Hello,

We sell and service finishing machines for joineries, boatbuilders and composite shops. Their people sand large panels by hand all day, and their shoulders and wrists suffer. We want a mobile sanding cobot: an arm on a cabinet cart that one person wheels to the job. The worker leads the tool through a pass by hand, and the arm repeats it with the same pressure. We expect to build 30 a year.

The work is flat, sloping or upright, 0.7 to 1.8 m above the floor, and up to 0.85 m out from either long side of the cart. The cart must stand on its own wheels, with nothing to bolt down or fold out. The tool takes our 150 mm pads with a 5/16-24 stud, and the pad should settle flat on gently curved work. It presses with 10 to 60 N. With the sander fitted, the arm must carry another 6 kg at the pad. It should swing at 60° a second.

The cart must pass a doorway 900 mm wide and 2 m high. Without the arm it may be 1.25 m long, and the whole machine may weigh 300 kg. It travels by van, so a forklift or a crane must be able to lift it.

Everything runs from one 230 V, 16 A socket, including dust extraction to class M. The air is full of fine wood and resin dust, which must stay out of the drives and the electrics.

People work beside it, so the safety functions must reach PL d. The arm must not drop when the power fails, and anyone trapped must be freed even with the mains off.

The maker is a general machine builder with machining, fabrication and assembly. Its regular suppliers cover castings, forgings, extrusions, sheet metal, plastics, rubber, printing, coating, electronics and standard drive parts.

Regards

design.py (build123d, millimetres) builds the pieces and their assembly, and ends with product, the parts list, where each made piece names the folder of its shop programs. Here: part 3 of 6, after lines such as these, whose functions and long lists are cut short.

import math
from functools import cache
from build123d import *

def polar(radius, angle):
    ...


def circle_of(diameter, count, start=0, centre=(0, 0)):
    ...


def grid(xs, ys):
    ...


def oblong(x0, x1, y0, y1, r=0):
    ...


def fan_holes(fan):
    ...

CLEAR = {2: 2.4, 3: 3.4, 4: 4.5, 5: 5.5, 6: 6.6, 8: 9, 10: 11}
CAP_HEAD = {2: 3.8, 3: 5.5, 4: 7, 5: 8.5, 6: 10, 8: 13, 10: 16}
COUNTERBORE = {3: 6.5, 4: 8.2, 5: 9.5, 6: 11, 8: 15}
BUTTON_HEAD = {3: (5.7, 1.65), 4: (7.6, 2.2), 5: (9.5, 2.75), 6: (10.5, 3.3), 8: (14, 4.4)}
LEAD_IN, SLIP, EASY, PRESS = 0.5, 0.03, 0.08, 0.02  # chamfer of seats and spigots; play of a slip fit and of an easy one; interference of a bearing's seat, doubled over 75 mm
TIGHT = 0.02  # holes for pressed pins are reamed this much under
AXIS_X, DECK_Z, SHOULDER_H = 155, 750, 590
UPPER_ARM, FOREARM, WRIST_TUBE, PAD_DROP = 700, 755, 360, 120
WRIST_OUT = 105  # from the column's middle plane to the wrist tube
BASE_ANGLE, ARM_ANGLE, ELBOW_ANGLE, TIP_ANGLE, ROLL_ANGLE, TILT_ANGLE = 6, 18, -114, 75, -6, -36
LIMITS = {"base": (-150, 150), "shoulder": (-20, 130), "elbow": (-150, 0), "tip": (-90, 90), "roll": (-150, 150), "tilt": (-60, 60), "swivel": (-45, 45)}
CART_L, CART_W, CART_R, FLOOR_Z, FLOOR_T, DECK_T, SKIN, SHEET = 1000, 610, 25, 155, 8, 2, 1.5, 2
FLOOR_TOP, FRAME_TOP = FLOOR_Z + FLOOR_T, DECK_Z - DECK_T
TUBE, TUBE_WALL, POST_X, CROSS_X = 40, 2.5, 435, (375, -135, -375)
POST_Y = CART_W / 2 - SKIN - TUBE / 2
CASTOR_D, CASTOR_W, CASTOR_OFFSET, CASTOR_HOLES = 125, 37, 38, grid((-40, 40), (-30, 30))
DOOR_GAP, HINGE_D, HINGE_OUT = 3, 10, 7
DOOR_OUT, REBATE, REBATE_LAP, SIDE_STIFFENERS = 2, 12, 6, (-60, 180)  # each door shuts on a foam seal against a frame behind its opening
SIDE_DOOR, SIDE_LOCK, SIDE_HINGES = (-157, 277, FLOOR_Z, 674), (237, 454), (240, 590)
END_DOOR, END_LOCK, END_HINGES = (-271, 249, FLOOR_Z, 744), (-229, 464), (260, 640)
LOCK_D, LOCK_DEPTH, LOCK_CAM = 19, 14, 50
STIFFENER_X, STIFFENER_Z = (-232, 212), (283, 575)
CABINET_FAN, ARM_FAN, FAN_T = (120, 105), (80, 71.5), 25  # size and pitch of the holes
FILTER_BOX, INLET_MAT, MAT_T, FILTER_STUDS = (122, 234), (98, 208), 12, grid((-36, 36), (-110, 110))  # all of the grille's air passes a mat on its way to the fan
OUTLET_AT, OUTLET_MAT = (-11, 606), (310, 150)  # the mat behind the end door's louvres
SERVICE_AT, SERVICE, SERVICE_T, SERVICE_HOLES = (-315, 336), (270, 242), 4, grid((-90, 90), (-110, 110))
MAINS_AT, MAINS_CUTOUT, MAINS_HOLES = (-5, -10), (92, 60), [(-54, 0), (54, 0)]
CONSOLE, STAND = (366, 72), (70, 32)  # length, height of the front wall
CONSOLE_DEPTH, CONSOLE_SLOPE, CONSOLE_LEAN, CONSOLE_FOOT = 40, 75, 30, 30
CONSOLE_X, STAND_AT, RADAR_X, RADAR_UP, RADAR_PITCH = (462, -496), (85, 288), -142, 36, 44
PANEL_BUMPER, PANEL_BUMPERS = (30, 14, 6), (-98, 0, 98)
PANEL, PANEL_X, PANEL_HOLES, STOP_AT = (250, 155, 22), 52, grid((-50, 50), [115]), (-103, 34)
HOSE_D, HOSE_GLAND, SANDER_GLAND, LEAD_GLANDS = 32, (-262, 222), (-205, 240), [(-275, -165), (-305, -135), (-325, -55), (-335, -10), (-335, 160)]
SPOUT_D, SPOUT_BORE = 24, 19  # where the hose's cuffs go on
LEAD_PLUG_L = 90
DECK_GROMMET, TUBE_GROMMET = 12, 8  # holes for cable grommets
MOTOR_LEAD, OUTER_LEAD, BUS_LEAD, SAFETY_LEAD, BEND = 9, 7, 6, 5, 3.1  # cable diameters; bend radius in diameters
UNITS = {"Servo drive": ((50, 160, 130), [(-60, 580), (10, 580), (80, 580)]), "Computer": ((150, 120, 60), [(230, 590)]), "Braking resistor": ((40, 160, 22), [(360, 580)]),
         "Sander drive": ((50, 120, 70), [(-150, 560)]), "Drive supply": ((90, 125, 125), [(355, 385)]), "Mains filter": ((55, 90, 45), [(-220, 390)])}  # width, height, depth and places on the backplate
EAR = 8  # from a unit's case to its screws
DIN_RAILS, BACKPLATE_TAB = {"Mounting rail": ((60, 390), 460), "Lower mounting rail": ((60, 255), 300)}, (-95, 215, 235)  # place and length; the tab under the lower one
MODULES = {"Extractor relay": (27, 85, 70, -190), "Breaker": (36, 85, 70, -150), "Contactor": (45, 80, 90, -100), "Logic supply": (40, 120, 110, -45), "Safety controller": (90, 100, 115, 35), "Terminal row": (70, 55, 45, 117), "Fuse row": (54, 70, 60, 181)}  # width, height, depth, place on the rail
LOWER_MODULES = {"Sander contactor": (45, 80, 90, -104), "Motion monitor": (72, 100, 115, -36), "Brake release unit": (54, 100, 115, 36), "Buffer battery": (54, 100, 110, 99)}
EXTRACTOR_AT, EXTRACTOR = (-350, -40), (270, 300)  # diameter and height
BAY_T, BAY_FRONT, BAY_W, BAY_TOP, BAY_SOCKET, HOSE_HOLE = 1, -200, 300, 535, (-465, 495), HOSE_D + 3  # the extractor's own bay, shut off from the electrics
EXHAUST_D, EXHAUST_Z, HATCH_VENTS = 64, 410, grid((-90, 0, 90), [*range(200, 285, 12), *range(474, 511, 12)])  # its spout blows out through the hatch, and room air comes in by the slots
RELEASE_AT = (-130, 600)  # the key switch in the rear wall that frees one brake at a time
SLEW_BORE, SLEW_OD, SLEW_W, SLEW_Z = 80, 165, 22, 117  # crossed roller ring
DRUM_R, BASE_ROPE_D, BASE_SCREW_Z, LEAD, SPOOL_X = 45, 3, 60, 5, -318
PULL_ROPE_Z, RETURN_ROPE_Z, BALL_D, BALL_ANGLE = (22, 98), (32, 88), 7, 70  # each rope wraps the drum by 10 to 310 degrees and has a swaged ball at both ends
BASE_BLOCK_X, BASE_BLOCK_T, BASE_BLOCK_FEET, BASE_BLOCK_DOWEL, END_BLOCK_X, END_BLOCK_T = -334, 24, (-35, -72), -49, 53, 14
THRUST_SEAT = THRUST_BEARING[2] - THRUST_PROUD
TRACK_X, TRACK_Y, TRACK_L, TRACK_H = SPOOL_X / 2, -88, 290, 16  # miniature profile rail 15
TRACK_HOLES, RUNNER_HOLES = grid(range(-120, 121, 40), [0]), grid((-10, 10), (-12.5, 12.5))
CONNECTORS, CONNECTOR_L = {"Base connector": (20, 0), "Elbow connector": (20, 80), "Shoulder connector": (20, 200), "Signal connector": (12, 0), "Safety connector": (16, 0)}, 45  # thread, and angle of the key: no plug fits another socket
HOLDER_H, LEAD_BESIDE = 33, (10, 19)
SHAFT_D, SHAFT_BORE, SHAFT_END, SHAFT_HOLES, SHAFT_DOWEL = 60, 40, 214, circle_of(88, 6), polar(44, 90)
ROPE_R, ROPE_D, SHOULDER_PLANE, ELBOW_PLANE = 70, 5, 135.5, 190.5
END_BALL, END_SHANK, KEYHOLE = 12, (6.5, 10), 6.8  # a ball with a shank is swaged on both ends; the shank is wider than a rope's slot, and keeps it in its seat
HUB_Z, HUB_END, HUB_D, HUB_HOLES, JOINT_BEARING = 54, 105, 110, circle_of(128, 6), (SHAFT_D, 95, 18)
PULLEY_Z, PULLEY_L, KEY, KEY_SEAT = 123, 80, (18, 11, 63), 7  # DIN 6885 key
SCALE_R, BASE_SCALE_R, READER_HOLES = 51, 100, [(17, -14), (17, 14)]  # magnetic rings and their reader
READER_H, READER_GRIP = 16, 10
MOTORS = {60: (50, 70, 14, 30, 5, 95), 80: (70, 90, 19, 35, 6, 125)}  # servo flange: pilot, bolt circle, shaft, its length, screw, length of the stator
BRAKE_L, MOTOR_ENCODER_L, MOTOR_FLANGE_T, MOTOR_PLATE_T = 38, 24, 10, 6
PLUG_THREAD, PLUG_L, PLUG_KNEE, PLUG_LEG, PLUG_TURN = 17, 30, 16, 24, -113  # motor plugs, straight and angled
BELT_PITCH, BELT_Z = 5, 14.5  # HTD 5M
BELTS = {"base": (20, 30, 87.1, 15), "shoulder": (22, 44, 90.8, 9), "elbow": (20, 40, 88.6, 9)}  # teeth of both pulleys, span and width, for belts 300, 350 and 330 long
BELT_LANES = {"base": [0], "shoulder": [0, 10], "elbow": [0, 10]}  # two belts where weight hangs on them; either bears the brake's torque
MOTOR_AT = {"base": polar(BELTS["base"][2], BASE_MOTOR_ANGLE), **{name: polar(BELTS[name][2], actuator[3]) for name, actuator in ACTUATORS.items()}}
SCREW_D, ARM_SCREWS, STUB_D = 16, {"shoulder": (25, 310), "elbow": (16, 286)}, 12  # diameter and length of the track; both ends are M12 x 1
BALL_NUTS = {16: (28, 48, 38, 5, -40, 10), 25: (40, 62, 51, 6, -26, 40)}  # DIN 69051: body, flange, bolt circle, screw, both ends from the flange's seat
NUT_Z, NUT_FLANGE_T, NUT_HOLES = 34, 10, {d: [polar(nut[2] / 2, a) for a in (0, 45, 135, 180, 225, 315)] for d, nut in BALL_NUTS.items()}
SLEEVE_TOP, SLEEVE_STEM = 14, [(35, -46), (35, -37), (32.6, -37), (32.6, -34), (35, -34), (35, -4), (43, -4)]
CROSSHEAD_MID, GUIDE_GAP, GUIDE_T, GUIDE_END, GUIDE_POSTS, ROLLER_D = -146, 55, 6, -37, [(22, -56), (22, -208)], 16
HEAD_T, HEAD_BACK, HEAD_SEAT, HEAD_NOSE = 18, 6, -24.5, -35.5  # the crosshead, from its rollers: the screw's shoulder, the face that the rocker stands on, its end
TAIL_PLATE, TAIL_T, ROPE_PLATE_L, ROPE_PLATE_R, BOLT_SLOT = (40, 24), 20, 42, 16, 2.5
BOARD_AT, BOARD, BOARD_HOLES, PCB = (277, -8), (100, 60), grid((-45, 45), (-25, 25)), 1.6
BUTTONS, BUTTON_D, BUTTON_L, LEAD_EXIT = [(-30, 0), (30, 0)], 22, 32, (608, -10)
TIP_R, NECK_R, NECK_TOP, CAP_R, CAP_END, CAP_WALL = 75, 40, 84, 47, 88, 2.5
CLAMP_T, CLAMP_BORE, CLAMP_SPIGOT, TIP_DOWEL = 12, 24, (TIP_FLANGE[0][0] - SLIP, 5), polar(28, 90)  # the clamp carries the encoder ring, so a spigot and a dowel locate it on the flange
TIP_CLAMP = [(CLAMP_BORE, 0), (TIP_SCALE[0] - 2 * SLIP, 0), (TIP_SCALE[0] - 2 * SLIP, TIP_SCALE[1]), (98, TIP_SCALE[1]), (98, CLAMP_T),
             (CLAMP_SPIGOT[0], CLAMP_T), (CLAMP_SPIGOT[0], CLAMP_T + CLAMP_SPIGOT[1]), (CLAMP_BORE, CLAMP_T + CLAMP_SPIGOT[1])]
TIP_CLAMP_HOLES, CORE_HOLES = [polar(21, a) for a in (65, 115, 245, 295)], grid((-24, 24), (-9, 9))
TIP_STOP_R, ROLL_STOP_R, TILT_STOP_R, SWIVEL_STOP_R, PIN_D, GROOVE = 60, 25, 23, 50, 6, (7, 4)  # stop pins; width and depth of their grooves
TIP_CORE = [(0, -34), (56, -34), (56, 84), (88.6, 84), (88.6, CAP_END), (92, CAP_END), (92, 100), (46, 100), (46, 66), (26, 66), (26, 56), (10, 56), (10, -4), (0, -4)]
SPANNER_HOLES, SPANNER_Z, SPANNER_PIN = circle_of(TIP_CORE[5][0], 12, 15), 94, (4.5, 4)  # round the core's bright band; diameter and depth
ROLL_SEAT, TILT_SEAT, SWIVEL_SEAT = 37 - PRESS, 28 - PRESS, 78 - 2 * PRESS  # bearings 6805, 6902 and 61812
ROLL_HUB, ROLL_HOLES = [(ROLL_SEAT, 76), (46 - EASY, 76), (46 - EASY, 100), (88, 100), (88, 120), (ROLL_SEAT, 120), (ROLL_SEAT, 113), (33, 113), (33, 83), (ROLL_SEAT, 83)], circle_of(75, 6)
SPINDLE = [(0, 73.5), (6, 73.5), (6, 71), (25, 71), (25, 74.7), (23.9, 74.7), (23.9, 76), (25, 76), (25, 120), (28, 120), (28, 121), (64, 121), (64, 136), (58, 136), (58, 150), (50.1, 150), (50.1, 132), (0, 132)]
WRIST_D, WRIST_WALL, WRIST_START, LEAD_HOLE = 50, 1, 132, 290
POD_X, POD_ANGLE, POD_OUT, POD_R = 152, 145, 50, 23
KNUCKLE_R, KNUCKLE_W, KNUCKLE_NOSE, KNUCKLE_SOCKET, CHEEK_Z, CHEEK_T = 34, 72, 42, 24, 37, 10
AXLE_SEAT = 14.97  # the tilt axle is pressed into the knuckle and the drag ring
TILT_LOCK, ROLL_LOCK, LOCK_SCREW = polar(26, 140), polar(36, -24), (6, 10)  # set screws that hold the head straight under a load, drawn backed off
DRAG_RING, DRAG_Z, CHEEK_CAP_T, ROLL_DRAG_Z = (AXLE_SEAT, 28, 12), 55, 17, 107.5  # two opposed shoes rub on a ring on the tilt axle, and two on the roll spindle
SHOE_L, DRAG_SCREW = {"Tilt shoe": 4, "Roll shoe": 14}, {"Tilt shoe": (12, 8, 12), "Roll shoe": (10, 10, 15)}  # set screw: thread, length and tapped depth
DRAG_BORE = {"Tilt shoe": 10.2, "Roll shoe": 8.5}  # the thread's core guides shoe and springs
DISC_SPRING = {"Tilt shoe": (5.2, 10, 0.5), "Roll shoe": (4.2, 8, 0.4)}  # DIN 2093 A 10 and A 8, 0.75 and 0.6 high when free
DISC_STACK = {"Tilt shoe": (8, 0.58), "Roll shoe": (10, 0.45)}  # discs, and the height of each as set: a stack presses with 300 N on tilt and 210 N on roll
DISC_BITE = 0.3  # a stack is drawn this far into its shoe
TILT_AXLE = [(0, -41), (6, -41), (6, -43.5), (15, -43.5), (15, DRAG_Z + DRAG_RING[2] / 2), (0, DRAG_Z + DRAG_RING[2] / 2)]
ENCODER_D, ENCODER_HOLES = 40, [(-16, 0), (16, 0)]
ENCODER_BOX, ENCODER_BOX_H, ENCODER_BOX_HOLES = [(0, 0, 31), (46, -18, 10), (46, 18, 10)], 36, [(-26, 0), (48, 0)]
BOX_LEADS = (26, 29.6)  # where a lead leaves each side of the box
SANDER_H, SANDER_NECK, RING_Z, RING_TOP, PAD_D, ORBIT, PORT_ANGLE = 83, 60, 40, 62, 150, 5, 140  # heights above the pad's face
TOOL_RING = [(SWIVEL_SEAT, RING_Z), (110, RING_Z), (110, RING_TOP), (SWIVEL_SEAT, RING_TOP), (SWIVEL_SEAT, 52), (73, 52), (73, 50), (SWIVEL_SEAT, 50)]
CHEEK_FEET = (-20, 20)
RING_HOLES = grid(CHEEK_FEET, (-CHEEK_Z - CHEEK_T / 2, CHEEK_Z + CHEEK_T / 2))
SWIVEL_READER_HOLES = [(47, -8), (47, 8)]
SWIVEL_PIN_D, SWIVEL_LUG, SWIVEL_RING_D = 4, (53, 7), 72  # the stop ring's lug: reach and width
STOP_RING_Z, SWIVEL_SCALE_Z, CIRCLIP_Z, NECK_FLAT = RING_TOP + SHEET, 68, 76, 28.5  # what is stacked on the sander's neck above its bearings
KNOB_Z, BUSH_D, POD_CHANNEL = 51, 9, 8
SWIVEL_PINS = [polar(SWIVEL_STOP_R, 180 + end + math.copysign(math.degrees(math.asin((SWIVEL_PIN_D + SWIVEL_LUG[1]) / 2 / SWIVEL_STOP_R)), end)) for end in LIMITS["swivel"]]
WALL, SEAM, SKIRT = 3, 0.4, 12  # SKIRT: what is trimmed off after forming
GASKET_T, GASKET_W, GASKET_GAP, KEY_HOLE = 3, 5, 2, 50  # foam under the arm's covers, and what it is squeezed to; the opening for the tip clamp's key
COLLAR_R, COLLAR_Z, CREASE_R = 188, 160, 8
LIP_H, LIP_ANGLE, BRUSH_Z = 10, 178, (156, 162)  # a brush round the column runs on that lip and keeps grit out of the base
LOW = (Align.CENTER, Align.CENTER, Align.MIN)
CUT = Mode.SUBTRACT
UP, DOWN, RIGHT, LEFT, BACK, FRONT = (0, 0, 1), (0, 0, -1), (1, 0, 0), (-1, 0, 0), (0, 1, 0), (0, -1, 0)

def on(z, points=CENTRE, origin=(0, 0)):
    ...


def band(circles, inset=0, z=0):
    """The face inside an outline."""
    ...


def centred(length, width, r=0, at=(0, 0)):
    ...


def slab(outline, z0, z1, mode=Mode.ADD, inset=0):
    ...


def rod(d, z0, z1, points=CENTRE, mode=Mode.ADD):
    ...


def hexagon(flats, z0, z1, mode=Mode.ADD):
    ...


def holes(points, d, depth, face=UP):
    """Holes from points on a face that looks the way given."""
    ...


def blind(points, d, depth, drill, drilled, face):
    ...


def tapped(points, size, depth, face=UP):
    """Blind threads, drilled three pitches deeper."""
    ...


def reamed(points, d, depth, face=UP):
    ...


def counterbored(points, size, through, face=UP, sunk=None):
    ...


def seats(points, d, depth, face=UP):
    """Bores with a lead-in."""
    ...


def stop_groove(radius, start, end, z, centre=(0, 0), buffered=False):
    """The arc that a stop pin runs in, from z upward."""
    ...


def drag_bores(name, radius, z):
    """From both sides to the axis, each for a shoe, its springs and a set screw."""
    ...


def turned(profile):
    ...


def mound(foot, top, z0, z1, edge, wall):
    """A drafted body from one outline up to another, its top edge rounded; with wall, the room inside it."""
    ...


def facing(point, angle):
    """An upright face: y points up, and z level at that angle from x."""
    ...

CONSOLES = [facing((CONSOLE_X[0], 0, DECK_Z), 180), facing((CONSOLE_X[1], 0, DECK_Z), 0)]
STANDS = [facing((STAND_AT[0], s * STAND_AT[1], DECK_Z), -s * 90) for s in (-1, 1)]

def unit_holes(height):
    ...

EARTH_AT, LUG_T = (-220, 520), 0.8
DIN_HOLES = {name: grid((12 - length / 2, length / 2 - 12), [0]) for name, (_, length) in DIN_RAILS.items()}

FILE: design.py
def make_tip_clamp():  # squeezes the forearm's frame against the tip flange
    with BuildPart() as clamp:
        add(turned(TIP_CLAMP))
        holes(on(0, TIP_CLAMP_HOLES), CLEAR[6], CLAMP_T, DOWN)
        holes(on(0, [TIP_DOWEL]), 5 + SLIP, CLAMP_T, DOWN)
    return clamp.part


def make_tip_core():
    flat = NECK_TOP - WRIST_OUT
    with BuildPart() as core:
        add(turned(TIP_CORE))
        slab(oblong(-30, 30, -30, flat), -40, NECK_R + 1, CUT)
        tapped([(y, flat, x) for x, y in CORE_HOLES], 5, 12, FRONT)
        holes([(0, flat, 4)], 9, -flat, FRONT)  # the roll encoder's lead
        holes(on(100, ROLL_HOLES), 4, 16)
        tapped(on(66, ENCODER_HOLES), 2, 6)
        for x, y in SPANNER_HOLES:
            holes([(x, y, SPANNER_Z)], *SPANNER_PIN, (x, y, 0))
    return core.part


def make_roll_hub():
    with BuildPart() as hub:
        add(turned(ROLL_HUB))
        counterbored(on(120, ROLL_HOLES), 4, 20)
        stop_groove(ROLL_STOP_R, *LIMITS["roll"], 120 - GROOVE[1], buffered=True)
        blind(on(120, [ROLL_LOCK]), CLEAR[6], 6, CLEAR[6], 6, UP)
        drag_bores("Roll shoe", ROLL_HUB[3][0] / 2, ROLL_DRAG_Z)
    return hub.part


def make_roll_spindle():
    with BuildPart() as spindle:
        add(turned(SPINDLE))
        slab([(0, 0, 20), (*ROLL_LOCK, 7)], 121, 121 + LOCK_SCREW[1])  # an ear for the locking screw
        holes(on(121 + LOCK_SCREW[1], [ROLL_LOCK]), *LOCK_SCREW)
        reamed(on(121, [(ROLL_STOP_R, 0)]), PIN_D - TIGHT, 6.5, DOWN)
    return spindle.part


WRIST_L, POD_T = WRIST_TUBE - KNUCKLE_SOCKET - WRIST_START, 18


def make_wrist_tube():
    with BuildPart() as tube:
        rod(WRIST_D, 0, WRIST_L)
        rod(WRIST_D - 2 * WRIST_WALL, 0, WRIST_L, mode=CUT)
        holes([(WRIST_D / 2, 0, POD_X + POD_T / 2 - WRIST_START)], 12, 5, RIGHT)  # wider than the pod's channel, which keeps the lead off its edge
        holes([(0, WRIST_D / 2, LEAD_HOLE - WRIST_START)], TUBE_GROMMET, 5, BACK)
    return tube.part


def make_lead_pod():
    with BuildPart() as pod:
        slab([(0, 0, WRIST_D / 2 + 5), (0, -WRIST_D / 2 - 1, 10), (POD_OUT, 0, POD_R)], 0, POD_T)
        rod(2 * POD_R - 2, POD_T, 32, [(POD_OUT, 0)])
        seats(on(0), WRIST_D + 0.1, POD_T, DOWN)
        blind(on(32, [(POD_OUT, 0)]), 12, 12, 11, 26, UP)  # M12 x 1
        holes([(POD_OUT + POD_R + 1, 0, POD_T / 2)], POD_CHANNEL, POD_OUT + POD_R - 20, RIGHT)
        holes([(0, -WRIST_D / 2 - 11, POD_T / 2)], 5, 13, FRONT)
    return pod.part


def make_knuckle():
    half = KNUCKLE_W / 2
    with BuildPart() as knuckle:
        slab([(0, 0, KNUCKLE_R), (4 - KNUCKLE_NOSE, 25, 4), (4 - KNUCKLE_NOSE, -25, 4)], -half, half)
        rod(19, -CHEEK_Z, CHEEK_Z)
        seats(on(CHEEK_Z), AXLE_SEAT, 2 * CHEEK_Z)
        seats([(-KNUCKLE_NOSE, 0, 0)], WRIST_D + 0.1, KNUCKLE_NOSE - KNUCKLE_SOCKET, LEFT)
        reamed(on(half, [(TILT_STOP_R, 0)]), PIN_D - TIGHT, 8)
        blind(on(half, [TILT_LOCK]), CLEAR[6], 6, CLEAR[6], 6, UP)
    return knuckle.part


def make_tilt_axle():
    return turned(TILT_AXLE)


def make_cheek():
    foot = PAD_DROP - RING_TOP
    with BuildPart() as cheek:
        slab([(0, 0, KNUCKLE_R - 2), (foot, -28, 0), (foot, 28, 0)], 0, CHEEK_T)
        holes(on(CHEEK_T), 24, CHEEK_T)
        seats(on(0), TILT_SEAT, 7, DOWN)
        stop_groove(TILT_STOP_R, *LIMITS["tilt"], 0, buffered=True)
        holes(on(CHEEK_T, [TILT_LOCK]), LOCK_SCREW[0], CHEEK_T)
        tapped([(foot, y, CHEEK_T / 2) for y in CHEEK_FEET], 4, 10, RIGHT)
        holes(on(CHEEK_T, [(y, x) for x, y in ENCODER_HOLES]), 2, CHEEK_T)
        holes(on(CHEEK_T, ENCODER_BOX_HOLES), 3, CHEEK_T)
    return cheek.part


def make_encoder_box():
    with BuildPart() as box:
        slab(ENCODER_BOX, 0, ENCODER_BOX_H)
        slab([(0, 0, 21.5), (32, -14, 10), (32, 14, 10)], 0, ENCODER_BOX_H - 3, CUT)
        counterbored(on(ENCODER_BOX_H, ENCODER_BOX_HOLES), 3, ENCODER_BOX_H, sunk=2)
        holes([(BOX_LEADS[0], -35, ENCODER_BOX_H / 2)], BUSH_D, 70, FRONT)  # leads in from the tube and from the swivel's reader
    return box.part


def make_cheek_cap():
    with BuildPart() as cap:
        slab(ENCODER_BOX, 0, CHEEK_CAP_T)
        holes(on(0), DRAG_RING[1] + 1, CHEEK_CAP_T - 2, DOWN)
        counterbored(on(CHEEK_CAP_T, ENCODER_BOX_HOLES), 3, CHEEK_CAP_T)
        holes(on(CHEEK_CAP_T, [TILT_LOCK]), 4, CHEEK_CAP_T)  # the key's way to the locking screw
        drag_bores("Tilt shoe", ENCODER_BOX[0][2], DRAG_Z - CHEEK_Z - CHEEK_T)
    return cap.part


def drag_ring():
    bore, across, width = DRAG_RING
    return [(bore, 0), (across, 0), (across, width), (bore, width)]


def make_drag_ring():  # its rim runs dry
    return turned(drag_ring())


def shoe(name):
    across = DRAG_BORE[name] - 0.1
    return [(0, 0), (across, 0), (across, SHOE_L[name]), (0, SHOE_L[name])]


def make_shoe(name):
    return turned(shoe(name))


def make_tool_ring():
    with BuildPart() as ring:
        add(turned(TOOL_RING))
        counterbored(on(RING_Z, RING_HOLES), 4, RING_TOP - RING_Z, DOWN, 5)
        reamed(on(RING_TOP, SWIVEL_PINS), SWIVEL_PIN_D - TIGHT, 8)
        tapped(on(RING_TOP, SWIVEL_READER_HOLES), 3, 8)
        for face in (FRONT, BACK):
            tapped([(0, face[1] * TOOL_RING[1][0] / 2, KNOB_Z)], 5, 9.5, face)
    return ring.part


def make_swivel_spacer():  # between the inner rings and over them
    with BuildPart() as ring:
        rod(SANDER_NECK + 7, 0, SHEET)
        holes(on(SHEET), SANDER_NECK + 0.4, SHEET)
    return ring.part


def make_stop_ring():  # the flat on the sander's neck turns it
    reach, width = SWIVEL_LUG
    with BuildSketch() as bore:
        Circle(SANDER_NECK / 2 + 0.1)
        split(bisect_by=Plane.YZ.offset(-NECK_FLAT - 0.1))
    with BuildPart() as ring:
        with BuildSketch() as outline:
            Circle(SWIVEL_RING_D / 2)
            add(band(oblong(-reach, 0, -width / 2, width / 2, 1)))
            fillet(outline.vertices().filter_by_position(Axis.X, -SWIVEL_RING_D / 2, -SANDER_NECK / 2), 3)
            add(bore.sketch, mode=CUT)
        extrude(amount=SWIVEL_SCALE_Z - STOP_RING_Z)
    return ring.part


def make_forearm_board():
    with BuildPart() as board:
        slab(centred(*BOARD), 0, PCB)
        holes(on(PCB, BOARD_HOLES), 3.2, PCB)
    return board.part


def make_encoder_board():
    with BuildPart() as board:
        rod(ENCODER_D, 0, PCB)
        holes(on(PCB, ENCODER_HOLES), 2.2, PCB)
    return board.part


# ---- Standard parts
def shank(d, length):
    revolve(Plane.XZ * band([(0, -length, 0), (0.38 * d, -length, 0), (d / 2, 0.12 * d - length, 0), (d / 2, 0, 0), (0, 0, 0)]), Axis.Z)


def make_cap_screw(d, length):  # ISO 4762
    with BuildPart() as screw:
        shank(d, length)
        rod(CAP_HEAD[d], 0, d)
        hexagon({2: 1.5, 3: 2.5, 4: 3, 5: 4, 6: 5, 8: 6, 10: 8}[d], 0.45 * d, d, CUT)
    return screw.part


def make_button_screw(d, length):  # ISO 7380
    across, height = BUTTON_HEAD[d]
    with BuildPart() as screw:
        shank(d, length)
        revolve(Plane.XZ * band([(0, 0, 0), (across / 2, 0, 0), (0.47 * across, 0.35 * height, 0), (0.24 * across, height, 0), (0, height, 0)]), Axis.Z)
        hexagon({3: 2, 4: 2.5, 5: 3, 6: 4, 8: 5}[d], 0.35 * height, height, CUT)
    return screw.part


def make_hexagon_bolt(d, length):  # ISO 4017
    flats, height = {5: (8, 3.5), 8: (13, 5.3)}[d]
    with BuildPart() as bolt:
        shank(d, length)
        hexagon(flats, 0, height)
    return bolt.part


def make_flange_bolt(length):  # DIN 6921 M8
    with BuildPart() as bolt:
        shank(8, length)
        rod(17, 0, 2)
        hexagon(13, 0, 8)
    return bolt.part


def make_set_screw(d, length):  # ISO 4026
    with BuildPart() as screw:
        shank(d, length)
        hexagon(d / 2, -2, 0, CUT)
    return screw.part


def make_nut(d, flats, height):
    with BuildPart() as nut:
        hexagon(flats, 0, height)
        holes(on(height), d, height)
    return nut.part


def make_shaft_nut(d, across, height):  # DIN 981
    with BuildPart() as nut:
        add(turned([(d, 0), (across - 8, 0), (across, 3), (across, height), (d, height)]))
        with PolarLocations(across / 2, 4):
            Box(6, 7, 3 * height, mode=CUT)
    return nut.part


def make_ring(bore, across, height):
    with BuildPart() as ring:
        rod(across, 0, height)
        holes(on(height), bore, height)
    return ring.part


def make_circlip(groove, across, height):  # DIN 471
    with BuildPart() as clip:
        add(make_ring(groove, across, height))
        slab(oblong(0, across, -2, 2), 0, height, CUT)
    return clip.part


def make_disc_springs(name):  # DIN 2093 A, stacked face to face
    bore, across, t = DISC_SPRING[name]
    discs, height = DISC_STACK[name]
    pitch = height + DISC_BITE / discs
    rise = pitch - t
    with BuildPart() as stack:
        with BuildSketch(Plane.XZ):
            for k in range(discs):
                inner, outer = (k * pitch - DISC_BITE + rise * ((k + side) % 2) for side in (0, 1))
                lower = [(bore / 2, inner), (bore / 2 + 0.2, inner), (across / 2 - 0.2, outer), (across / 2, outer)]
                Polygon(*lower, *((r, z + t) for r, z in lower[::-1]), align=None)
        revolve(axis=Axis.Z)
    return stack.part


def make_dowel(d, length, over=0.005):  # ISO 2338 m6
    with BuildPart() as dowel:
        rod(d + over, 0, length)
        chamfer(dowel.edges().filter_by(GeomType.CIRCLE), 0.08 * d)
    return dowel.part


def make_pull_dowel(d, length):  # ISO 8735, with a thread for the puller
    with BuildPart() as dowel:
        add(make_dowel(d, length))
        holes(on(length), 3.3, 8)
    return dowel.part


def make_key():  # DIN 6885 A
    with BuildPart() as key:
        with BuildSketch():
            SlotOverall(KEY[2], KEY[0])
        extrude(amount=KEY[1])
    return key.part


def make_standoff(d, flats, length, stud):
    with BuildPart() as standoff:
        hexagon(flats, 0, length)
        shank(d, stud)
        holes(on(length), d, min(2.5 * d, length - 2))
    return standoff.part


def make_clinch_nut():
    return turned([(4, -0.9), (5.4, -0.9), (5.4, 0), (7.9, 0), (7.9, 2), (4, 2)])


def make_clinch_stud(length):
    with BuildPart() as stud:
        rod(4, 0, length)
    return stud.part


def make_inner_ring(bore, across, width):
    return make_ring(bore, bore + 0.32 * (across - bore), width)


def make_outer_ring(bore, across, width):
    """With its balls and seals, which lie below both faces."""
    seal, race = bore + 0.32 * (across - bore) + 0.1, across - 0.32 * (across - bore)
    with BuildPart() as ring:
        add(make_ring(seal, across, width))
        holes(on(width), race, 0.3)
        holes(on(0), race, 0.3, DOWN)
    return ring.part


def make_slew_ring(bore, across, points):
    with BuildPart() as ring:
        add(turned([(bore, 0), (across, 0), (across, SLEW_W), (bore, SLEW_W)]))
        holes(on(SLEW_W, points), 5, SLEW_W)
    return ring.part


def make_gland(thread, bore, height):  # as tightened on its cable
    with BuildPart() as gland:
        rod(thread, -9, 0)
        hexagon(thread + 4, 0, 4)
        add(turned([(0, 4), (thread + 3, 4), (thread + 3, height, 3), (0, height)]))
        holes(on(height), bore, height + 9)
    return gland.part


def make_grommet(hole, wall):
    bore, lip = hole - 3, hole + 3
    return turned([(bore, -wall - 1.5), (hole, -wall - 1.5), (lip, -wall), (hole, -wall), (hole, 0), (lip, 0), (hole, 1.5), (bore, 1.5)])


def make_blind_grommet():
    return turned([(0, 0), (KEY_HOLE - 4, 0), (KEY_HOLE - 4, -WALL - 1.5), (KEY_HOLE, -WALL - 1.5), (KEY_HOLE + 3, -WALL), (KEY_HOLE, -WALL), (KEY_HOLE, 0), (KEY_HOLE + 5, 0), (KEY_HOLE, 1.2), (0, 1.2)])


def make_cup_washer():  # in place of a dimple, which would lock the cover on its tool
    return turned([(CLEAR[4], 0), (26, 0), (24, 3), (20, 3), (14, 1), (CLEAR[4], 1)])


def make_gasket(*outlines):
    """Foam tape as it is laid, before the cover squeezes it."""
    with BuildPart() as gasket:
        for inset, mode in ((0, Mode.ADD), (GASKET_W, CUT)):
            for outline in outlines:
                slab(outline, 0, GASKET_T, mode, inset)
    return gasket.part


def make_door_seal(door):
    left, right, low, high = door
    return make_gasket(oblong(left + 2, right - 2, low + 2, high - 2, GASKET_W + 1))


def make_column_brush(skin, side):
    """As it sits, with its pile bent to the collar's lip."""
    with BuildPart() as brush:
        rod(2 * COLLAR_R - 0.1, *BRUSH_Z)
        split(bisect_by=Plane((0, side * SEAM, 0), z_dir=(0, side, 0)))
        add(skin, mode=CUT)
    return brush.part


def make_inlet_mat():
    with BuildPart() as mat:
        slab(centred(*INLET_MAT, 9), 0, MAT_T)
    return mat.part


def make_outlet_mat():
    """As it sits, squeezed where it passes the door's stiffener."""
    with BuildPart() as mat:
        slab(centred(*OUTLET_MAT), 0, MAT_T + 0.3)
        slab(centred(OUTLET_MAT[0], 16, at=(0, STIFFENER_Z[1] - OUTLET_AT[1])), 0, 6, CUT)
    return mat.part


def make_hose_cuff():  # stretched 6 % on its spout
    return turned([(SPOUT_D - 1.4, -18), (31, -18), (37, 0), (37, 16), (HOSE_D + 0.1, 16), (HOSE_D + 0.1, 0), (SPOUT_D - 1.4, 0)])


def make_weld_stud():  # ISO 13918 PT
    return turned([(0, 0), (6.5, 0), (6.5, 1), (5, 1), (5, 10), (0, 10)])


def make_flange_nut():  # DIN 6923, serrated
    with BuildPart() as nut:
        hexagon(8, 0, 5)
        rod(11.8, 0, 1)
        holes(on(5), 5, 5)
    return nut.part


def make_lug(stud):
    with BuildPart() as lug:
        slab([(0, 0, 4.75), (8, 0, 1.7)], 0, LUG_T)
        with Locations(Location((7, 0, 2.6), (0, 90, 0))):
            Cylinder(2.5, 10, align=LOW)
            Cylinder(2.05, 10, align=LOW, mode=CUT)
        holes(on(LUG_T), stud + 0.3, LUG_T)
    return lug.part


def make_cable_clip(width, length):
    """Its screw is at the origin; the cables run along x."""
    loop = [(7 + width / 2, width / 2 + 1, width / 2), (7 + length - width / 2, width / 2 + 1, width / 2)]
    with BuildPart() as clip:
        slab(oblong(-5, 5, -5, loop[0][0] + 1), 0, 1)
        for inset, mode in ((-1, Mode.ADD), (0, CUT)):
            extrude(Plane.YZ * band(loop, inset), 5, both=True, mode=mode)
        holes(on(1), CLEAR[4], 1)
    return clip.part


def make_connector(thread, across, height, bore):
    """A round socket with its keyed plug in it."""
    return turned([(bore, -9), (thread, -9), (thread, 0), (across, 0), (across, 3), (across - 3, 3), (across - 3, 0.4 * height), (across, 0.4 * height), (across, 0.75 * height), (0.6 * across, height), (bore, height)])


def make_coded_connector(name):
    """A rib on the shell stands over the key."""
    size, angle = CONNECTORS[name]
    with BuildPart() as connector:
        add(make_connector(size, size + 4, CONNECTOR_L, 0))
        rod(2.4, 2, CONNECTOR_L / 2, [polar(size / 2 + 0.2, angle)])
    return connector.part


def make_eye_bolt():  # DIN 580 M10
    with BuildPart() as bolt:
        shank(10, 17)
        Cone(12.5, 9, 8, align=LOW)
        with Locations(Location((0, 0, 22.5), (90, 0, 0))):
            Torus(17.5, 5)
    return bolt.part


def make_hose_holder():
    with BuildPart() as holder:
        shank(8, 16)
        slab(centred(30, 22, 4), 0, HOLDER_H - 12)
        with Locations(Location((0, 0, HOLDER_H), (0, 90, 0))):
            Cylinder(HOSE_D / 2 + 5, 20)
            with Locations(LEAD_BESIDE):  # the sander's lead
                Cylinder(7, 20)
                Cylinder(4, 40, mode=CUT)
            Cylinder(HOSE_D / 2 + 0.5, 40, mode=CUT)
    return holder.part


# ---- Drive parts
def motor_case(flange, z0, z1):
    slab([(x, y, 3) for x, y in circle_of((flange - 8) / math.cos(math.pi / 8), 8, 22.5)], z0, z1)


def make_motor(flange):
    pilot, bolts, shaft, _, screw, length = MOTORS[flange]
    with BuildPart() as motor:
        slab(centred(flange, flange, 4), -MOTOR_FLANGE_T, 0)
        motor_case(flange, -length, -MOTOR_FLANGE_T)
        rod(pilot - SLIP, 0, 3)
        holes(on(0, circle_of(bolts, 4, 45)), CLEAR[screw], MOTOR_FLANGE_T)
        holes(on(3), shaft + 0.1, length + 3)
        rod(0.55 * flange + 1, 11.9 - length, -14.9, mode=CUT)
    return motor.part


def make_rotor(flange):
    _, _, shaft, out, key, length = MOTORS[flange]
    with BuildPart() as rotor:
        rod(shaft, -length - BRAKE_L + 2, out)
        rod(0.55 * flange, 12 - length, -15)
        slab(oblong(0, shaft / 2 + 2, -key / 2, key / 2), 6, out - 2)
    return rotor.part


def make_brake(flange):
    _, _, shaft, _, _, length = MOTORS[flange]
    with BuildPart() as brake:
        motor_case(flange, -length - BRAKE_L, -length)
        holes(on(-length), shaft + 0.1, BRAKE_L)
    return brake.part


def motor_end(flange):
    return -MOTORS[flange][5] - BRAKE_L - MOTOR_ENCODER_L


def make_motor_encoder(flange):
    """With the keyed socket for motor, brake and encoder."""
    end = motor_end(flange)
    return turned([(0, end + 6), (11, end + 6), (11, end - 4), (PLUG_THREAD, end - 4), (PLUG_THREAD, end + 4), (flange - 8, end + 4, 4), (flange - 8, end + MOTOR_ENCODER_L), (0, end + MOTOR_ENCODER_L)])


def make_motor_plug(angled):
    length = PLUG_KNEE + 9 if angled else PLUG_L
    with BuildPart() as plug:
        add(turned([(0, -length), (18, -length, 3), (18, -7), (21, -7), (21, 3), (PLUG_THREAD, 3), (PLUG_THREAD, -4), (0, -4)]))
        if angled:
            with Locations(Location((0, 0, -PLUG_KNEE), (0, 90, 0))):
                Cylinder(6, PLUG_LEG, align=LOW)
    return plug.part


def tip_radius(teeth):
    return teeth * BELT_PITCH / (2 * math.pi) - 0.57


def toothed(teeth, z0, z1):
    r = tip_radius(teeth)
    with BuildSketch(Plane.XY.offset(z0), mode=Mode.PRIVATE) as rim:
        Circle(r)
        with PolarLocations(r - 0.6, teeth):
            Circle(1.55, mode=CUT)
    extrude(rim.sketch, z1 - z0)


def make_keyed_pulley(name, bore, start, driven=False):
    teeth, end = BELTS[name][driven], BELT_Z + BELT_LANES[name][-1] + BELTS[name][3] + 1
    key, depth = {10: (3, 1.4), 14: (5, 2.3), 19: (6, 2.8)}[bore]  # DIN 6885 keyway
    with BuildPart() as pulley:
        toothed(teeth, BELT_Z - 1, end)
        rod(30, start, BELT_Z - 1)
        for z in () if driven else (BELT_Z - 2.5, end):
            rod(round(2 * tip_radius(teeth)) + 5, z, z + 1.5)
        rod(bore, 0, 40, mode=CUT)
        slab(oblong(0, bore / 2 + depth, -key / 2, key / 2), 0, 40, CUT)
        holes([(0, 15, start + 3.5)], 4, 15, BACK)
    return pulley.part


def make_nut_pulley(name):
    d = ARM_SCREWS[name][0]
    with BuildPart() as pulley:
        toothed(BELTS[name][1], SLEEVE_TOP, NUT_Z)
        seats(on(NUT_Z), BALL_NUTS[d][0], NUT_Z)
        holes(on(NUT_Z, NUT_HOLES[d]), CLEAR[BALL_NUTS[d][3]], NUT_Z)
    return pulley.part


def make_belt(name):
    driving, driven, span, width = BELTS[name]
    wheels = [(0, 0, tip_radius(driven)), (span, 0, tip_radius(driving))]
    with BuildPart() as belt:
        slab(wheels, BELT_Z, BELT_Z + width, inset=-1.5)
        slab(wheels, BELT_Z, BELT_Z + width, CUT)
    return belt.part


def make_ball_nut(d):
    body, flange, _, screw, start, end = BALL_NUTS[d]
    with BuildPart() as nut:
        rod(flange, 0, NUT_FLANGE_T)
        slab(centred(flange, {16: 40, 25: 48}[d]), 0, NUT_FLANGE_T, Mode.INTERSECT)
        rod(body - SLIP, start, end)
        holes(on(end), d + 0.1, end - start)
        holes(on(NUT_FLANGE_T, NUT_HOLES[d]), CLEAR[screw], NUT_FLANGE_T)
    return nut.part


def screw_ends(name):
    """Where its two threaded ends start and stop, from the crosshead's rollers."""
    tail = HEAD_BACK + ARM_SCREWS[name][1]
    return (0.5 - HEAD_BACK, HEAD_BACK), (tail, tail + TAIL_T - 2)


def make_arm_screw(name):
    d, ((start, head), (tail, end)) = ARM_SCREWS[name][0], screw_ends(name)
    return turned([(0, start), (STUB_D, start), (STUB_D, head), (d, head), (d, tail), (STUB_D, tail), (STUB_D, end), (0, end)])


def make_rope_ball():
    with BuildPart() as ball:
        Sphere(BALL_D / 2)
        rod(BASE_ROPE_D + 0.04, -BALL_D, BALL_D, mode=CUT)
    return ball.part


def make_shank_ball():
    with BuildPart() as ball:
        Sphere((END_BALL - SLIP) / 2)
        rod(END_SHANK[0], 0, END_SHANK[1])
        rod(ROPE_D + 0.04, -END_BALL, END_BALL, mode=CUT)
    return ball.part


BASE_SCREW_L = END_BLOCK_X - BASE_BLOCK_X + 2

def make_base_screw():
    with BuildPart() as screw:
        add(turned([(0, -BASE_SCREW_L - 9), (10, -BASE_SCREW_L - 9), (10, -BASE_SCREW_L), (SCREW_D, -BASE_SCREW_L), (SCREW_D, -THRUST_SEAT), (12, -THRUST_SEAT), (12, 6.5), (10, 6.5), (10, 31), (0, 31)]))
        slab(oblong(0, 5.8, -1.5, 1.5), 12, 29)  # key
    return screw.part


def make_terminal(thread, rope, inside, outside):
    with BuildPart() as terminal:
        rod(thread, -inside, outside)
        hexagon(thread + 1, outside, outside + 0.6 * thread)
        rod(rope + 0.04, -inside, outside + thread, mode=CUT)
    return terminal.part


def make_guide_roller():
    with BuildPart() as roller:
        add(turned([(0, -6), (5, -6), (5, 0), (9, 0), (9, 1), (ROLLER_D, 1), (ROLLER_D, 7), (0, 7)]))
        hexagon(3, 4, 7, CUT)
    return roller.part


def track_section(play):
    half = [(7.5 + play, 0), (7.5 + play, 5), (6.3 + play, 6.5), (7.5 + play, 8), (7.5 + play, 10 + play)]
    return Plane.YZ * band([(y, z, 0) for y, z in half] + [(-y, z, 0) for y, z in half[::-1]])


def make_guide_rail():
    with BuildPart() as rail:
        extrude(track_section(0), TRACK_L / 2, both=True)
        counterbored(on(10, TRACK_HOLES), 3, 10, sunk=4.5)
    return rail.part


def make_guide_runner():
    with BuildPart() as runner:
        slab(centred(42, 32, 1), 4, TRACK_H)
        extrude(track_section(0.04), 30, both=True, mode=CUT)
        holes(on(TRACK_H, RUNNER_HOLES), 3, 4)
    return runner.part


def make_joint_scale():
    return turned([(SHAFT_D, 0), (68, 0), (68, 6), (2 * SCALE_R, 6), (2 * SCALE_R, READER_H), (76, READER_H), (76, PULLEY_Z - HUB_END), (SHAFT_D, PULLEY_Z - HUB_END)])


def make_reader():
    with BuildPart() as reader:
        slab(oblong(0.3, 23, -18, 18, 2), 0, READER_H)
        counterbored(on(READER_H, READER_HOLES), 3, READER_H, sunk=READER_H - READER_GRIP)
    return reader.part


def make_swivel_scale():
    with BuildPart() as scale_ring:
        add(make_ring(SANDER_NECK + SLIP, SWIVEL_RING_D, CIRCLIP_Z - SWIVEL_SCALE_Z))
        holes([(-SWIVEL_RING_D / 2, 0, 4)], 4, 8, LEFT)
    return scale_ring.part


def make_swivel_reader():
    with BuildPart() as reader:
        slab(oblong(SWIVEL_RING_D / 2 + 0.4, 53, -13, 13, 2), 0, CIRCLIP_Z - RING_TOP)
        holes(on(0, SWIVEL_READER_HOLES), CLEAR[3], CIRCLIP_Z - RING_TOP, DOWN)
    return reader.part


# ---- Sander, from the pad's face up
DUST_PORT = Rot(0, 0, PORT_ANGLE) * Location((50, 0, 27), (0, 90, 0))
DUST_SPOUT = DUST_PORT * Location((0, 0, 24), (0, -30, 0))


def make_sander():
    with BuildPart() as sander:
        add(turned([(128, 15), (134, 15), (130, 24), (92, RING_Z - 2), (65, RING_Z - 2), (65, RING_Z), (SANDER_NECK - SLIP, RING_Z), (SANDER_NECK - SLIP, SANDER_H), (0, SANDER_H), (0, 76.1), (30.2, 76.1), (30.2, 43.9), (12.1, 43.9), (12.1, 34), (88, 34)]))
        add(Pos(0, 0, CIRCLIP_Z) * make_ring(57, SANDER_NECK, 2.15), mode=CUT)  # groove for DIN 471 60 x 2
        slab(oblong(-SANDER_NECK, -NECK_FLAT, -20, 20), RING_TOP, SANDER_H, CUT)
        with Locations((0, 0, 21)), PolarLocations(66, 14):
            Box(6, 14, 4, mode=CUT)  # notches round the skirt
        for d, mode in ((SPOUT_D, Mode.ADD), (SPOUT_BORE, CUT)):
            with Locations(DUST_PORT):
                Cylinder(d / 2, 24, align=LOW, mode=mode)
            with Locations(DUST_SPOUT):
                Sphere(d / 2 + 0.5, mode=mode)
                Cylinder(d / 2, 40, align=LOW, mode=mode)
    return sander.part


def make_sander_rotor():
    eccentric = [(ORBIT / 2, 0)]
    with BuildPart() as rotor:
        rod(30, 44, 76)
        rod(12, 30, 44)
        rod(56, 22, 30)  # fan and counterweight
        rod(26, 16.1, 22, eccentric)
        rod(14.1, 16.1, 24, eccentric, CUT)
        rod(18.1, 23.95, 28.05, eccentric, CUT)
    return rotor.part


def make_sander_spindle():
    """Turns freely in the rotor's eccentric; its thread is 5/16-24 UNF."""
    return turned([(7.94, 14), (22, 14), (22, 16), (14, 16), (14, 24), (18, 24), (18, 28), (0, 28), (0, 27), (7.94, 27)])


def make_ring_knob():
    return turned([(0, -8), (5, -8), (5, 0), (14, 0), (20, 4), (20, 14, 3), (0, 14)])


def make_bush(hole, bore):  # squeezed a tenth in its hole
    return turned([(bore, -6), (hole + 1, -6), (hole + 1, 0), (hole + 3, 0), (hole + 2, 1.5), (bore, 1.5)])


def make_lead_plug():
    """Plug and coupler, mated."""
    return turned([(0, 0), (10, 0), (16, 12), (16, 44), (19, 44), (19, 56), (16, 56), (16, LEAD_PLUG_L - 12), (10, LEAD_PLUG_L), (0, LEAD_PLUG_L)])


def make_hose_strap():
    """Holds the sander's lead to the hose."""
    bundle = [(0, 0, HOSE_D / 2), ((HOSE_D + OUTER_LEAD) / 2, 0, OUTER_LEAD / 2)]
    with BuildPart() as strap:
        slab(bundle, -10, 10, inset=-2)
        slab(bundle, -10, 10, CUT)
    return strap.part


def make_pad():
    with BuildPart() as pad:
        add(turned([(0, 0), (PAD_D, 0), (PAD_D, 5), (PAD_D - 10, 14), (7.94, 14), (7.94, 25), (0, 25)]))
        holes(on(14, circle_of(80, 6)), 10, 14)
    return pad.part


# ---- Bought for the cart
AXLE_AT = (-CASTOR_OFFSET, 0, CASTOR_D / 2 - FLOOR_Z)


def make_castor_plate():
    with BuildPart() as plate:
        slab(centred(100, 85, 8), -3, 0)
        add(turned([(0, -20), (18, -20), (18, -17.1), (12, -17.1), (12, -8), (58, -8), (48, -3), (0, -3)]))
        holes(on(0, CASTOR_HOLES), CLEAR[8], 3)
    return plate.part


def make_castor_fork():
    with BuildPart() as fork:
        extrude(Plane.XZ * band([(AXLE_AT[0], AXLE_AT[2], 13), (28, -18, 4), (-28, -18, 4), (-51, -42, 5)]), 25, both=True)
        slab(centred(200, 44), -120, -17, CUT)
        rod(64, -14, -8.1)
        holes(on(0), 12.1, 20)
        with Locations(Location(AXLE_AT, (90, 0, 0))):
            Cylinder(5, 64)
        for side in (-1, 1):
            with BuildSketch(Plane(Vector(AXLE_AT) + (0, side * 25, 0), z_dir=(0, side, 0))):
                RegularPolygon(9, 6)
            extrude(amount=6)
        extrude(Plane.XZ * band([(28, -21, 2), (88, -44, 1.5), (58, -28, 2)]), 23, both=True)  # brake pedal
    return fork.part


def make_castor_wheel():
    w = CASTOR_W / 2
    return turned([(10.1, -21.9), (24, -21.9), (24, -8), (84, -8), (96, -w), (CASTOR_D, -w, 6), (CASTOR_D, w, 6), (96, w), (84, 8), (24, 8), (24, 21.9), (10.1, 21.9)])


def hinge_half(profile, z0, z1, reach):
    with BuildPart() as half:
        add(turned(profile))
        slab(oblong(-DOOR_GAP / 2, DOOR_GAP / 2, 4, reach), z0, z1)  # its web lies in the door's gap
    return half.part


def make_hinge_pin():
    return hinge_half([(0, -25), (HINGE_D, -25, 3), (HINGE_D, 0), (5, 0), (5, 16), (0, 16)], -21, -1, HINGE_OUT + SKIN)


def make_hinge_socket():
    return hinge_half([(5.1, 0), (HINGE_D, 0), (HINGE_D, 25, 3), (0, 25), (0, 17), (5.1, 17)], 1, 21, HINGE_OUT + SKIN - DOOR_OUT)


def make_lock_case():
    return turned([(12.1, -LOCK_DEPTH), (LOCK_D, -LOCK_DEPTH), (LOCK_D, 0), (30, 0), (27, 5), (16.2, 5), (16.2, 1), (12.1, 1)])


def make_lock_plug(wing):
    with BuildPart() as plug:
        rod(12, -LOCK_DEPTH - 0.1, 1)
        rod(16, 1, 5.5)
        slab(centred(8, 8), -LOCK_DEPTH - 3, -LOCK_DEPTH)
        holes(on(-LOCK_DEPTH - 3), 5, 10, DOWN)
        if wing:
            slab([(0, 0, 15), (-55, 0, 8)], 5.5, 26)
        else:
            slab(centred(2, 9), 2, 6, CUT)
    return plug.part


def make_lock_cam():
    back, grip = -LOCK_DEPTH - 3.1, 2 * SKIN + DOOR_OUT
    with BuildPart() as cam:
        with BuildSketch(Plane.XZ):
            Polygon((-9, back), (22, back), (33, -grip - 3), (LOCK_CAM, -grip - 3), (LOCK_CAM, -grip), (31, -grip), (20, back + 3), (-9, back + 3), align=None)
        extrude(amount=9, both=True)
        with BuildSketch(Plane.YZ.offset(LOCK_CAM)):
            Polygon((3, -grip), (9, -grip - 1.6), (9, -grip), align=None)  # ramps draw the door onto its seal
            mirror(about=Plane.YZ)
        extrude(amount=-LOCK_CAM, mode=CUT)
        slab(centred(8.05, 8.05), back, 0, CUT)
    return cam.part


def make_mains_box():
    with BuildPart() as box:
        slab(centred(122, 82, 8), 0, 8)
        slab(centred(MAINS_CUTOUT[0] - 1, MAINS_CUTOUT[1] - 1, 2), -55, 0)
        slab(oblong(-40, 40, 32, 41, 3), 8, 20)  # drip hood
        holes(on(8, MAINS_HOLES), CLEAR[4], 8)
    return box.part


def make_mains_face():
    with BuildPart() as face:
        slab(oblong(-47, 47, -36, 28, 5), 8, 14)
        slab(oblong(-40, 0, -20, 12, 3), 9, 14, CUT)  # inlet
        rod(34, 14, 18, [(24, -4)])
        slab(centred(8, 34, 3, (24, -4)), 18, 30)  # main switch
    return face.part


def make_fan(sizes):
    size = sizes[0]
    with BuildPart() as fan:
        slab(centred(size, size, 4), 0, FAN_T)
        holes(on(FAN_T), size - 6, FAN_T)
        rod(0.35 * size, 0, FAN_T)
        with Locations((0, 0, FAN_T / 2)), PolarLocations(0.32 * size, 7):
            Box(0.32 * size, size / 5, 1.5, rotation=(40, 0, 0))
        holes(on(FAN_T, fan_holes(sizes)), CLEAR[4], FAN_T)
    return fan.part


def make_unit(name):
    """A cased unit with two ears, cooling slots and a terminal strip; a servo drive has a second strip at its top."""
    width, height, depth = UNITS[name][0]
    with BuildPart() as unit:
        slab(centred(width, height + 4 * EAR, 3), 0, 2)
        slab(centred(width, height, 2), 2, depth - 8)
        for end in (-1, 1) if name == "Servo drive" else [-1]:
            slab(centred(width - 12, 14, at=(0, end * (height / 2 - 12))), depth - 8, depth)
        with Locations((0, 0, depth - 8)), GridLocations(8, 0, (width - 10) // 8, 1):
            Box(3, height - 44, 6, mode=CUT)
        holes(on(2, unit_holes(height)), CLEAR[4], 2)
    return unit.part


def make_din_rail(name):  # EN 60715, 35 x 7.5
    half = [(13.5, 0), (13.5, 6.5), (17.5, 6.5), (17.5, 7.5), (12.5, 7.5), (12.5, 1)]
    with BuildPart() as rail:
        with BuildSketch(Plane.YZ):
            Polygon(*half, *((-y, z) for y, z in half[::-1]), align=None)
        extrude(amount=DIN_RAILS[name][1] / 2, both=True)
        holes(on(1, DIN_HOLES[name]), CLEAR[4], 1)
    return rail.part


def make_module(name):
    width, height, depth, _ = (MODULES | LOWER_MODULES)[name]
    with BuildPart() as module:
        slab(centred(width, height, 1), 4, depth - 14)
        slab(centred(width, height - 36, 1), depth - 14, depth)
        slab(centred(width, 35), 6.5, 7.5, CUT)  # its clip grips the rail's lips
        slab(centred(width, 33.8), 4, 6.5, CUT)
        holes(on(depth - 14, grid(range(9 - width // 2, width // 2 - 5, 9), (9 - height / 2, height / 2 - 9))), 5, 6)
    return module.part


def make_extractor():
    (d, height), reach = EXTRACTOR, CART_L / 2 + EXTRACTOR_AT[0] + 8
    with BuildPart() as extractor:
        add(turned([(0, 0), (d - 20, 0), (d - 10, 190), (d, 190), (d, 215), (d - 30, height, 40), (SPOUT_D, height), (SPOUT_D, height + 30), (SPOUT_BORE, height + 30), (SPOUT_BORE, height - 4), (d - 90, height - 4), (d - 30, 190), (d - 30, 6), (0, 6)]))
        with BuildSketch(Plane((55 - d / 2, 0, EXHAUST_Z - FLOOR_TOP), z_dir=LEFT)):
            Circle(EXHAUST_D / 2)
        extrude(amount=reach + 55 - d / 2)
        holes([(-reach, 0, EXHAUST_Z - FLOOR_TOP)], EXHAUST_D - 5, reach, LEFT)
        with Locations((0, 0, 203)), PolarLocations(d / 2, 18):
            Box(12, 30, 12, mode=CUT)  # the motor's cooling air goes in here, and leaves by the spout
    return extractor.part


def make_radar_case():
    with BuildPart() as case:
        slab(centred(96, 84, 12), 0, 24)
        holes(on(24, grid((-RADAR_PITCH / 2, RADAR_PITCH / 2), [0])), CLEAR[4], 24)
    return case.part


def make_radar_dome():
    with BuildPart() as dome:
        add(mound(centred(84, 84, 12), centred(76, 66, 10), 24, 40, 6, 0))
        holes(on(40, grid((-RADAR_PITCH / 2, RADAR_PITCH / 2), [0])), COUNTERBORE[4], 16)
    return dome.part


def make_touch_panel():
    length, height, depth = PANEL
    with BuildPart() as panel:
        slab(oblong(-length / 2, length / 2, 4, height + 4, 8), 0, depth)
        holes(on(0, PANEL_HOLES), 4, 8, DOWN)
        holes(on(depth, [STOP_AT]), 22, depth - 4)
        slab([(length / 2, 14, 9), (length / 2 + 52, 22, 7)], depth - 12, depth - 2)  # grip
    return panel.part


def make_panel_screen():
    length, height, depth = PANEL
    with BuildPart() as screen:
        slab(oblong(44 - length / 2, length / 2 - 3, 18, height, 5), depth, depth + 3)
        slab(oblong(62 - length / 2, length / 2 - 20, 34, height - 16), depth + 2, depth + 3, CUT)
    return screen.part


def make_panel_keys():
    with BuildPart() as keys:
        slab(centred(8, 60), 0, 0.5)
        for y in (-30, 0, 30):
            slab(centred(22, 22, 4, (0, y)), 0, 4)
    return keys.part


def make_panel_bumper():
    with BuildPart() as bumper:
        slab(centred(*PANEL_BUMPER[:2], 3), 0, PANEL_BUMPER[2])
    return bumper.part


def make_thumb_screw():  # DIN 464 M4 x 8
    return turned([(0, -8), (4, -8), (4, 0), (8, 0), (8, 6), (16, 6), (16, 9.5), (0, 9.5)])


def make_push_button(bezel):
    return turned([(0, -BUTTON_L), (BUTTON_D, -BUTTON_L), (BUTTON_D, 0), (bezel, 0), (bezel - 3, 3), (0.7 * bezel, 3), (0.7 * bezel - 1, 2), (0, 2)])


def make_key_switch():
    with BuildPart() as switch:
        add(turned([(0, -BUTTON_L), (BUTTON_D, -BUTTON_L), (BUTTON_D, 0), (30, 0), (28, 8), (18, 8), (18, 12), (0, 12)]))
        slab(centred(2, 9), 2, 12, CUT)
    return switch.part


def make_stop_button():
    return turned([(0, -16), (22, -16), (22, 0), (30, 0), (30, 10), (22, 10), (22, 18), (38, 18), (38, 30, 7), (0, 30)])


# ---- Where the links stand
BASE = Pos(AXIS_X, 0, DECK_Z)
COLUMN = BASE * Rot(0, 0, BASE_ANGLE)
SHOULDER = COLUMN * Location((0, 0, SHOULDER_H), (90, 0, 0))
ARM = SHOULDER * Rot(0, 0, ARM_ANGLE)
ELBOW = ARM * Location((UPPER_ARM, 0, 0), (0, 0, ELBOW_ANGLE))
TIP = ELBOW * Location((FOREARM, 0, 0), (0, 0, TIP_ANGLE))
CORE = TIP * Pos(0, 0, WRIST_OUT) * Plane.YZ.location
ROLL = CORE * Rot(0, 0, ROLL_ANGLE)
POD = ROLL * Rot(0, 0, POD_ANGLE)
KNUCKLE = ROLL * Plane.YZ.location.inverse() * Pos(WRIST_TUBE, 0, 0)
TILT = KNUCKLE * Rot(0, 0, TILT_ANGLE)
TOOL = TILT * Plane((PAD_DROP, 0, 0), BACK, LEFT).location
BASE_SCREW = BASE * Plane((BASE_BLOCK_X, -DRUM_R, BASE_SCREW_Z), FRONT, LEFT).location
HOSE_STRAPS = [TIP * Plane(point, side, run).location for point, side, run in (((8, -258, -80), (-5, -2, 0), (2, -5, 0)), ((100, -312, -58), FRONT, (5, 0, 1)))]
LEAD_PLUG = TIP * Plane((236, -264, 16), z_dir=(6, 8, 1)).location
CART, FLIP = Location(), Rot(180, 0, 0)
NEAR, FAR = (facing((0, s * (CART_W / 2 - SKIN), 0), s * 90) for s in (-1, 1))
END, REAR = (facing((s * (CART_L / 2 - SKIN), 0, 0), 90 - s * 90) for s in (1, -1))
PLATE = facing((0, POST_Y - TUBE / 2 - SHEET, 0), -90)
BACKPLATE_EARTH = PLATE * Location((*EARTH_AT, 0), (0, 0, -90))
HUBS = [ARM, ARM * Location((UPPER_ARM, 0, 0), (0, 0, 180))]
SERVICE_FACE = NEAR * Pos(*SERVICE_AT, SKIN)
BAY_SIDES = [facing((0, EXTRACTOR_AT[1] + y, 0), -90) for y in (BAY_T - BAY_W / 2, BAY_W / 2)]
BAY_PLUG = BAY_SIDES[1] * Pos(*BAY_SOCKET, BAY_T)
RELEASE_KEY = REAR * Pos(*RELEASE_AT, SKIN)
SLOPES = [place * Pos(0, size[1], 2 * SHEET) * Rot(CONSOLE_LEAN, 0, 0) * Location((0, 0, -2 * SHEET), (0, 180, 0)) for places, size in ((CONSOLES, CONSOLE), (STANDS, STAND)) for place in places]
ROPE_RATE = {"base": -math.radians(DRUM_R), "shoulder": -math.radians(ROPE_R), "elbow": math.radians(ROPE_R)}  # mm along each screw for a degree of its joint

# ---- Laying out: each copy gets its place, its body and its step of the assembly
PLACES, BODIES, JOINS, JOINTS, COUPLES, STOPS, DRIVES = {}, {"cart": []}, [], [], [], [], {}


def spot(frame, point=(0, 0, 0)):
    return [round(v, 3) for v in (frame * Pos(*point)).position]


def heading(frame, way=UP):
    return [round(v, 6) for v in ((frame * Pos(*way)).position - frame.position).normalized()]


def at(frame, points, face=UP):
    return [frame * Plane(p, UP if face[0] else RIGHT, face).location for p in points]


def last(piece, count=None):
    names = [f"{piece}-{k + 1}" for k in range(len(PLACES[piece]))]
    return names[-count:] if count else names[-1]


def fit(piece, body, places, way=UP, travel=60, **joins):
    """Steps that put copies of a piece in; way is in the piece's own axes, and joins are given as weld=[other copies]."""
    steps = []
    for place in places if isinstance(places, list) else [places]:
        PLACES.setdefault(piece, []).append(place)
        BODIES.setdefault(body, []).append(last(piece))
        JOINS.extend([last(piece), other, kind] for kind, others in joins.items() for other in ([others] if isinstance(others, str) else others))
        if steps and steps[-1]["from"] == heading(place, way):
            steps[-1]["put"].append(last(piece))
        else:
            steps.append({"put": [last(piece)], "from": heading(place, way), "travel": travel})
    return steps


def screws(kind, d, length, body, places):
    return fit(f"{kind} screw M{d}x{length}", body, places, travel=length + 15)


def together(*parts):
    """The parts of one bought unit."""
    return [{**parts[0][0], "put": [name for steps in parts for step in steps for name in step["put"]]}]


def aside(name, steps, frame, *moves):
    """A group that is built on the bench and comes in by these moves, counted from its place outward."""
    return [{"group": name, "steps": steps}, {"put": ["@" + name], "path": [[round(v * Vector(m).length, 3) for v in heading(frame, m)] for m in moves]}]


def reached(steps, *moves):
    """Steps in a place that can't be reached in a straight line: these moves lead on outward."""
    return [{"put": step["put"], "path": [[v * step["travel"] for v in step["from"]], *map(list, moves)]} for step in steps]


def in_cabinet(kind, d, length, places, travel):
    """Screws that are brought in through the end door's opening."""
    return [step for place in places for step in reached(fit(f"{kind} screw M{d}x{length}", "cart", place, travel=travel), (0, -(place * Pos(0, 0, travel)).position.Y, 0), (CART_L + 100, 0, 0))]


def joint(name, kind, fixed, moving, frame, ends=None, **more):
    JOINTS.append({"name": name, "type": kind, "on": fixed, "moves": moving, "at": spot(frame), "axis": heading(frame), **({"range": list(ends)} if ends else {}), **more})


def bearing(name, outer, inner, place, way=UP, **joins):
    return together(fit(name + " outer ring", outer, place, way, **joins), fit(name + " inner ring", inner, place, way))


def read_head(body, place, way=UP):
    return fit("Encoder reader", body, place, way) + screws("Cap", 3, 16, body, at(place, on(READER_GRIP, READER_HOLES)))


HINGES = {"Side door": at(NEAR, on(SKIN + HINGE_OUT, grid([SIDE_DOOR[0] - DOOR_GAP / 2], SIDE_HINGES)), BACK),
          "End door": at(END, on(SKIN + HINGE_OUT, grid([END_DOOR[1] + DOOR_GAP / 2], END_HINGES)), BACK)}


EARTH_STUDS = {name: frame * Plane(point, FRONT, face).location for name, frame, point, face in (  # masked for coating
    ("panel", SERVICE_FACE, (80, 40, 0), DOWN), ("cabinet", NEAR, (-300, 520, 0), DOWN), ("skin", NEAR, (-190, 520, 0), DOWN), ("side door", NEAR, (-110, 640, DOOR_OUT), DOWN),
    ("post", PLATE, (POST_X, 265, -SHEET), UP), ("end door", END, (150, 255, DOOR_OUT), DOWN))}


def earthed(body, stud):
    return fit("Earth lug", body, stud * Pos(0, 0, 1), travel=20) + fit("Flange nut", body, stud * Pos(0, 0, 1 + LUG_T), travel=20)
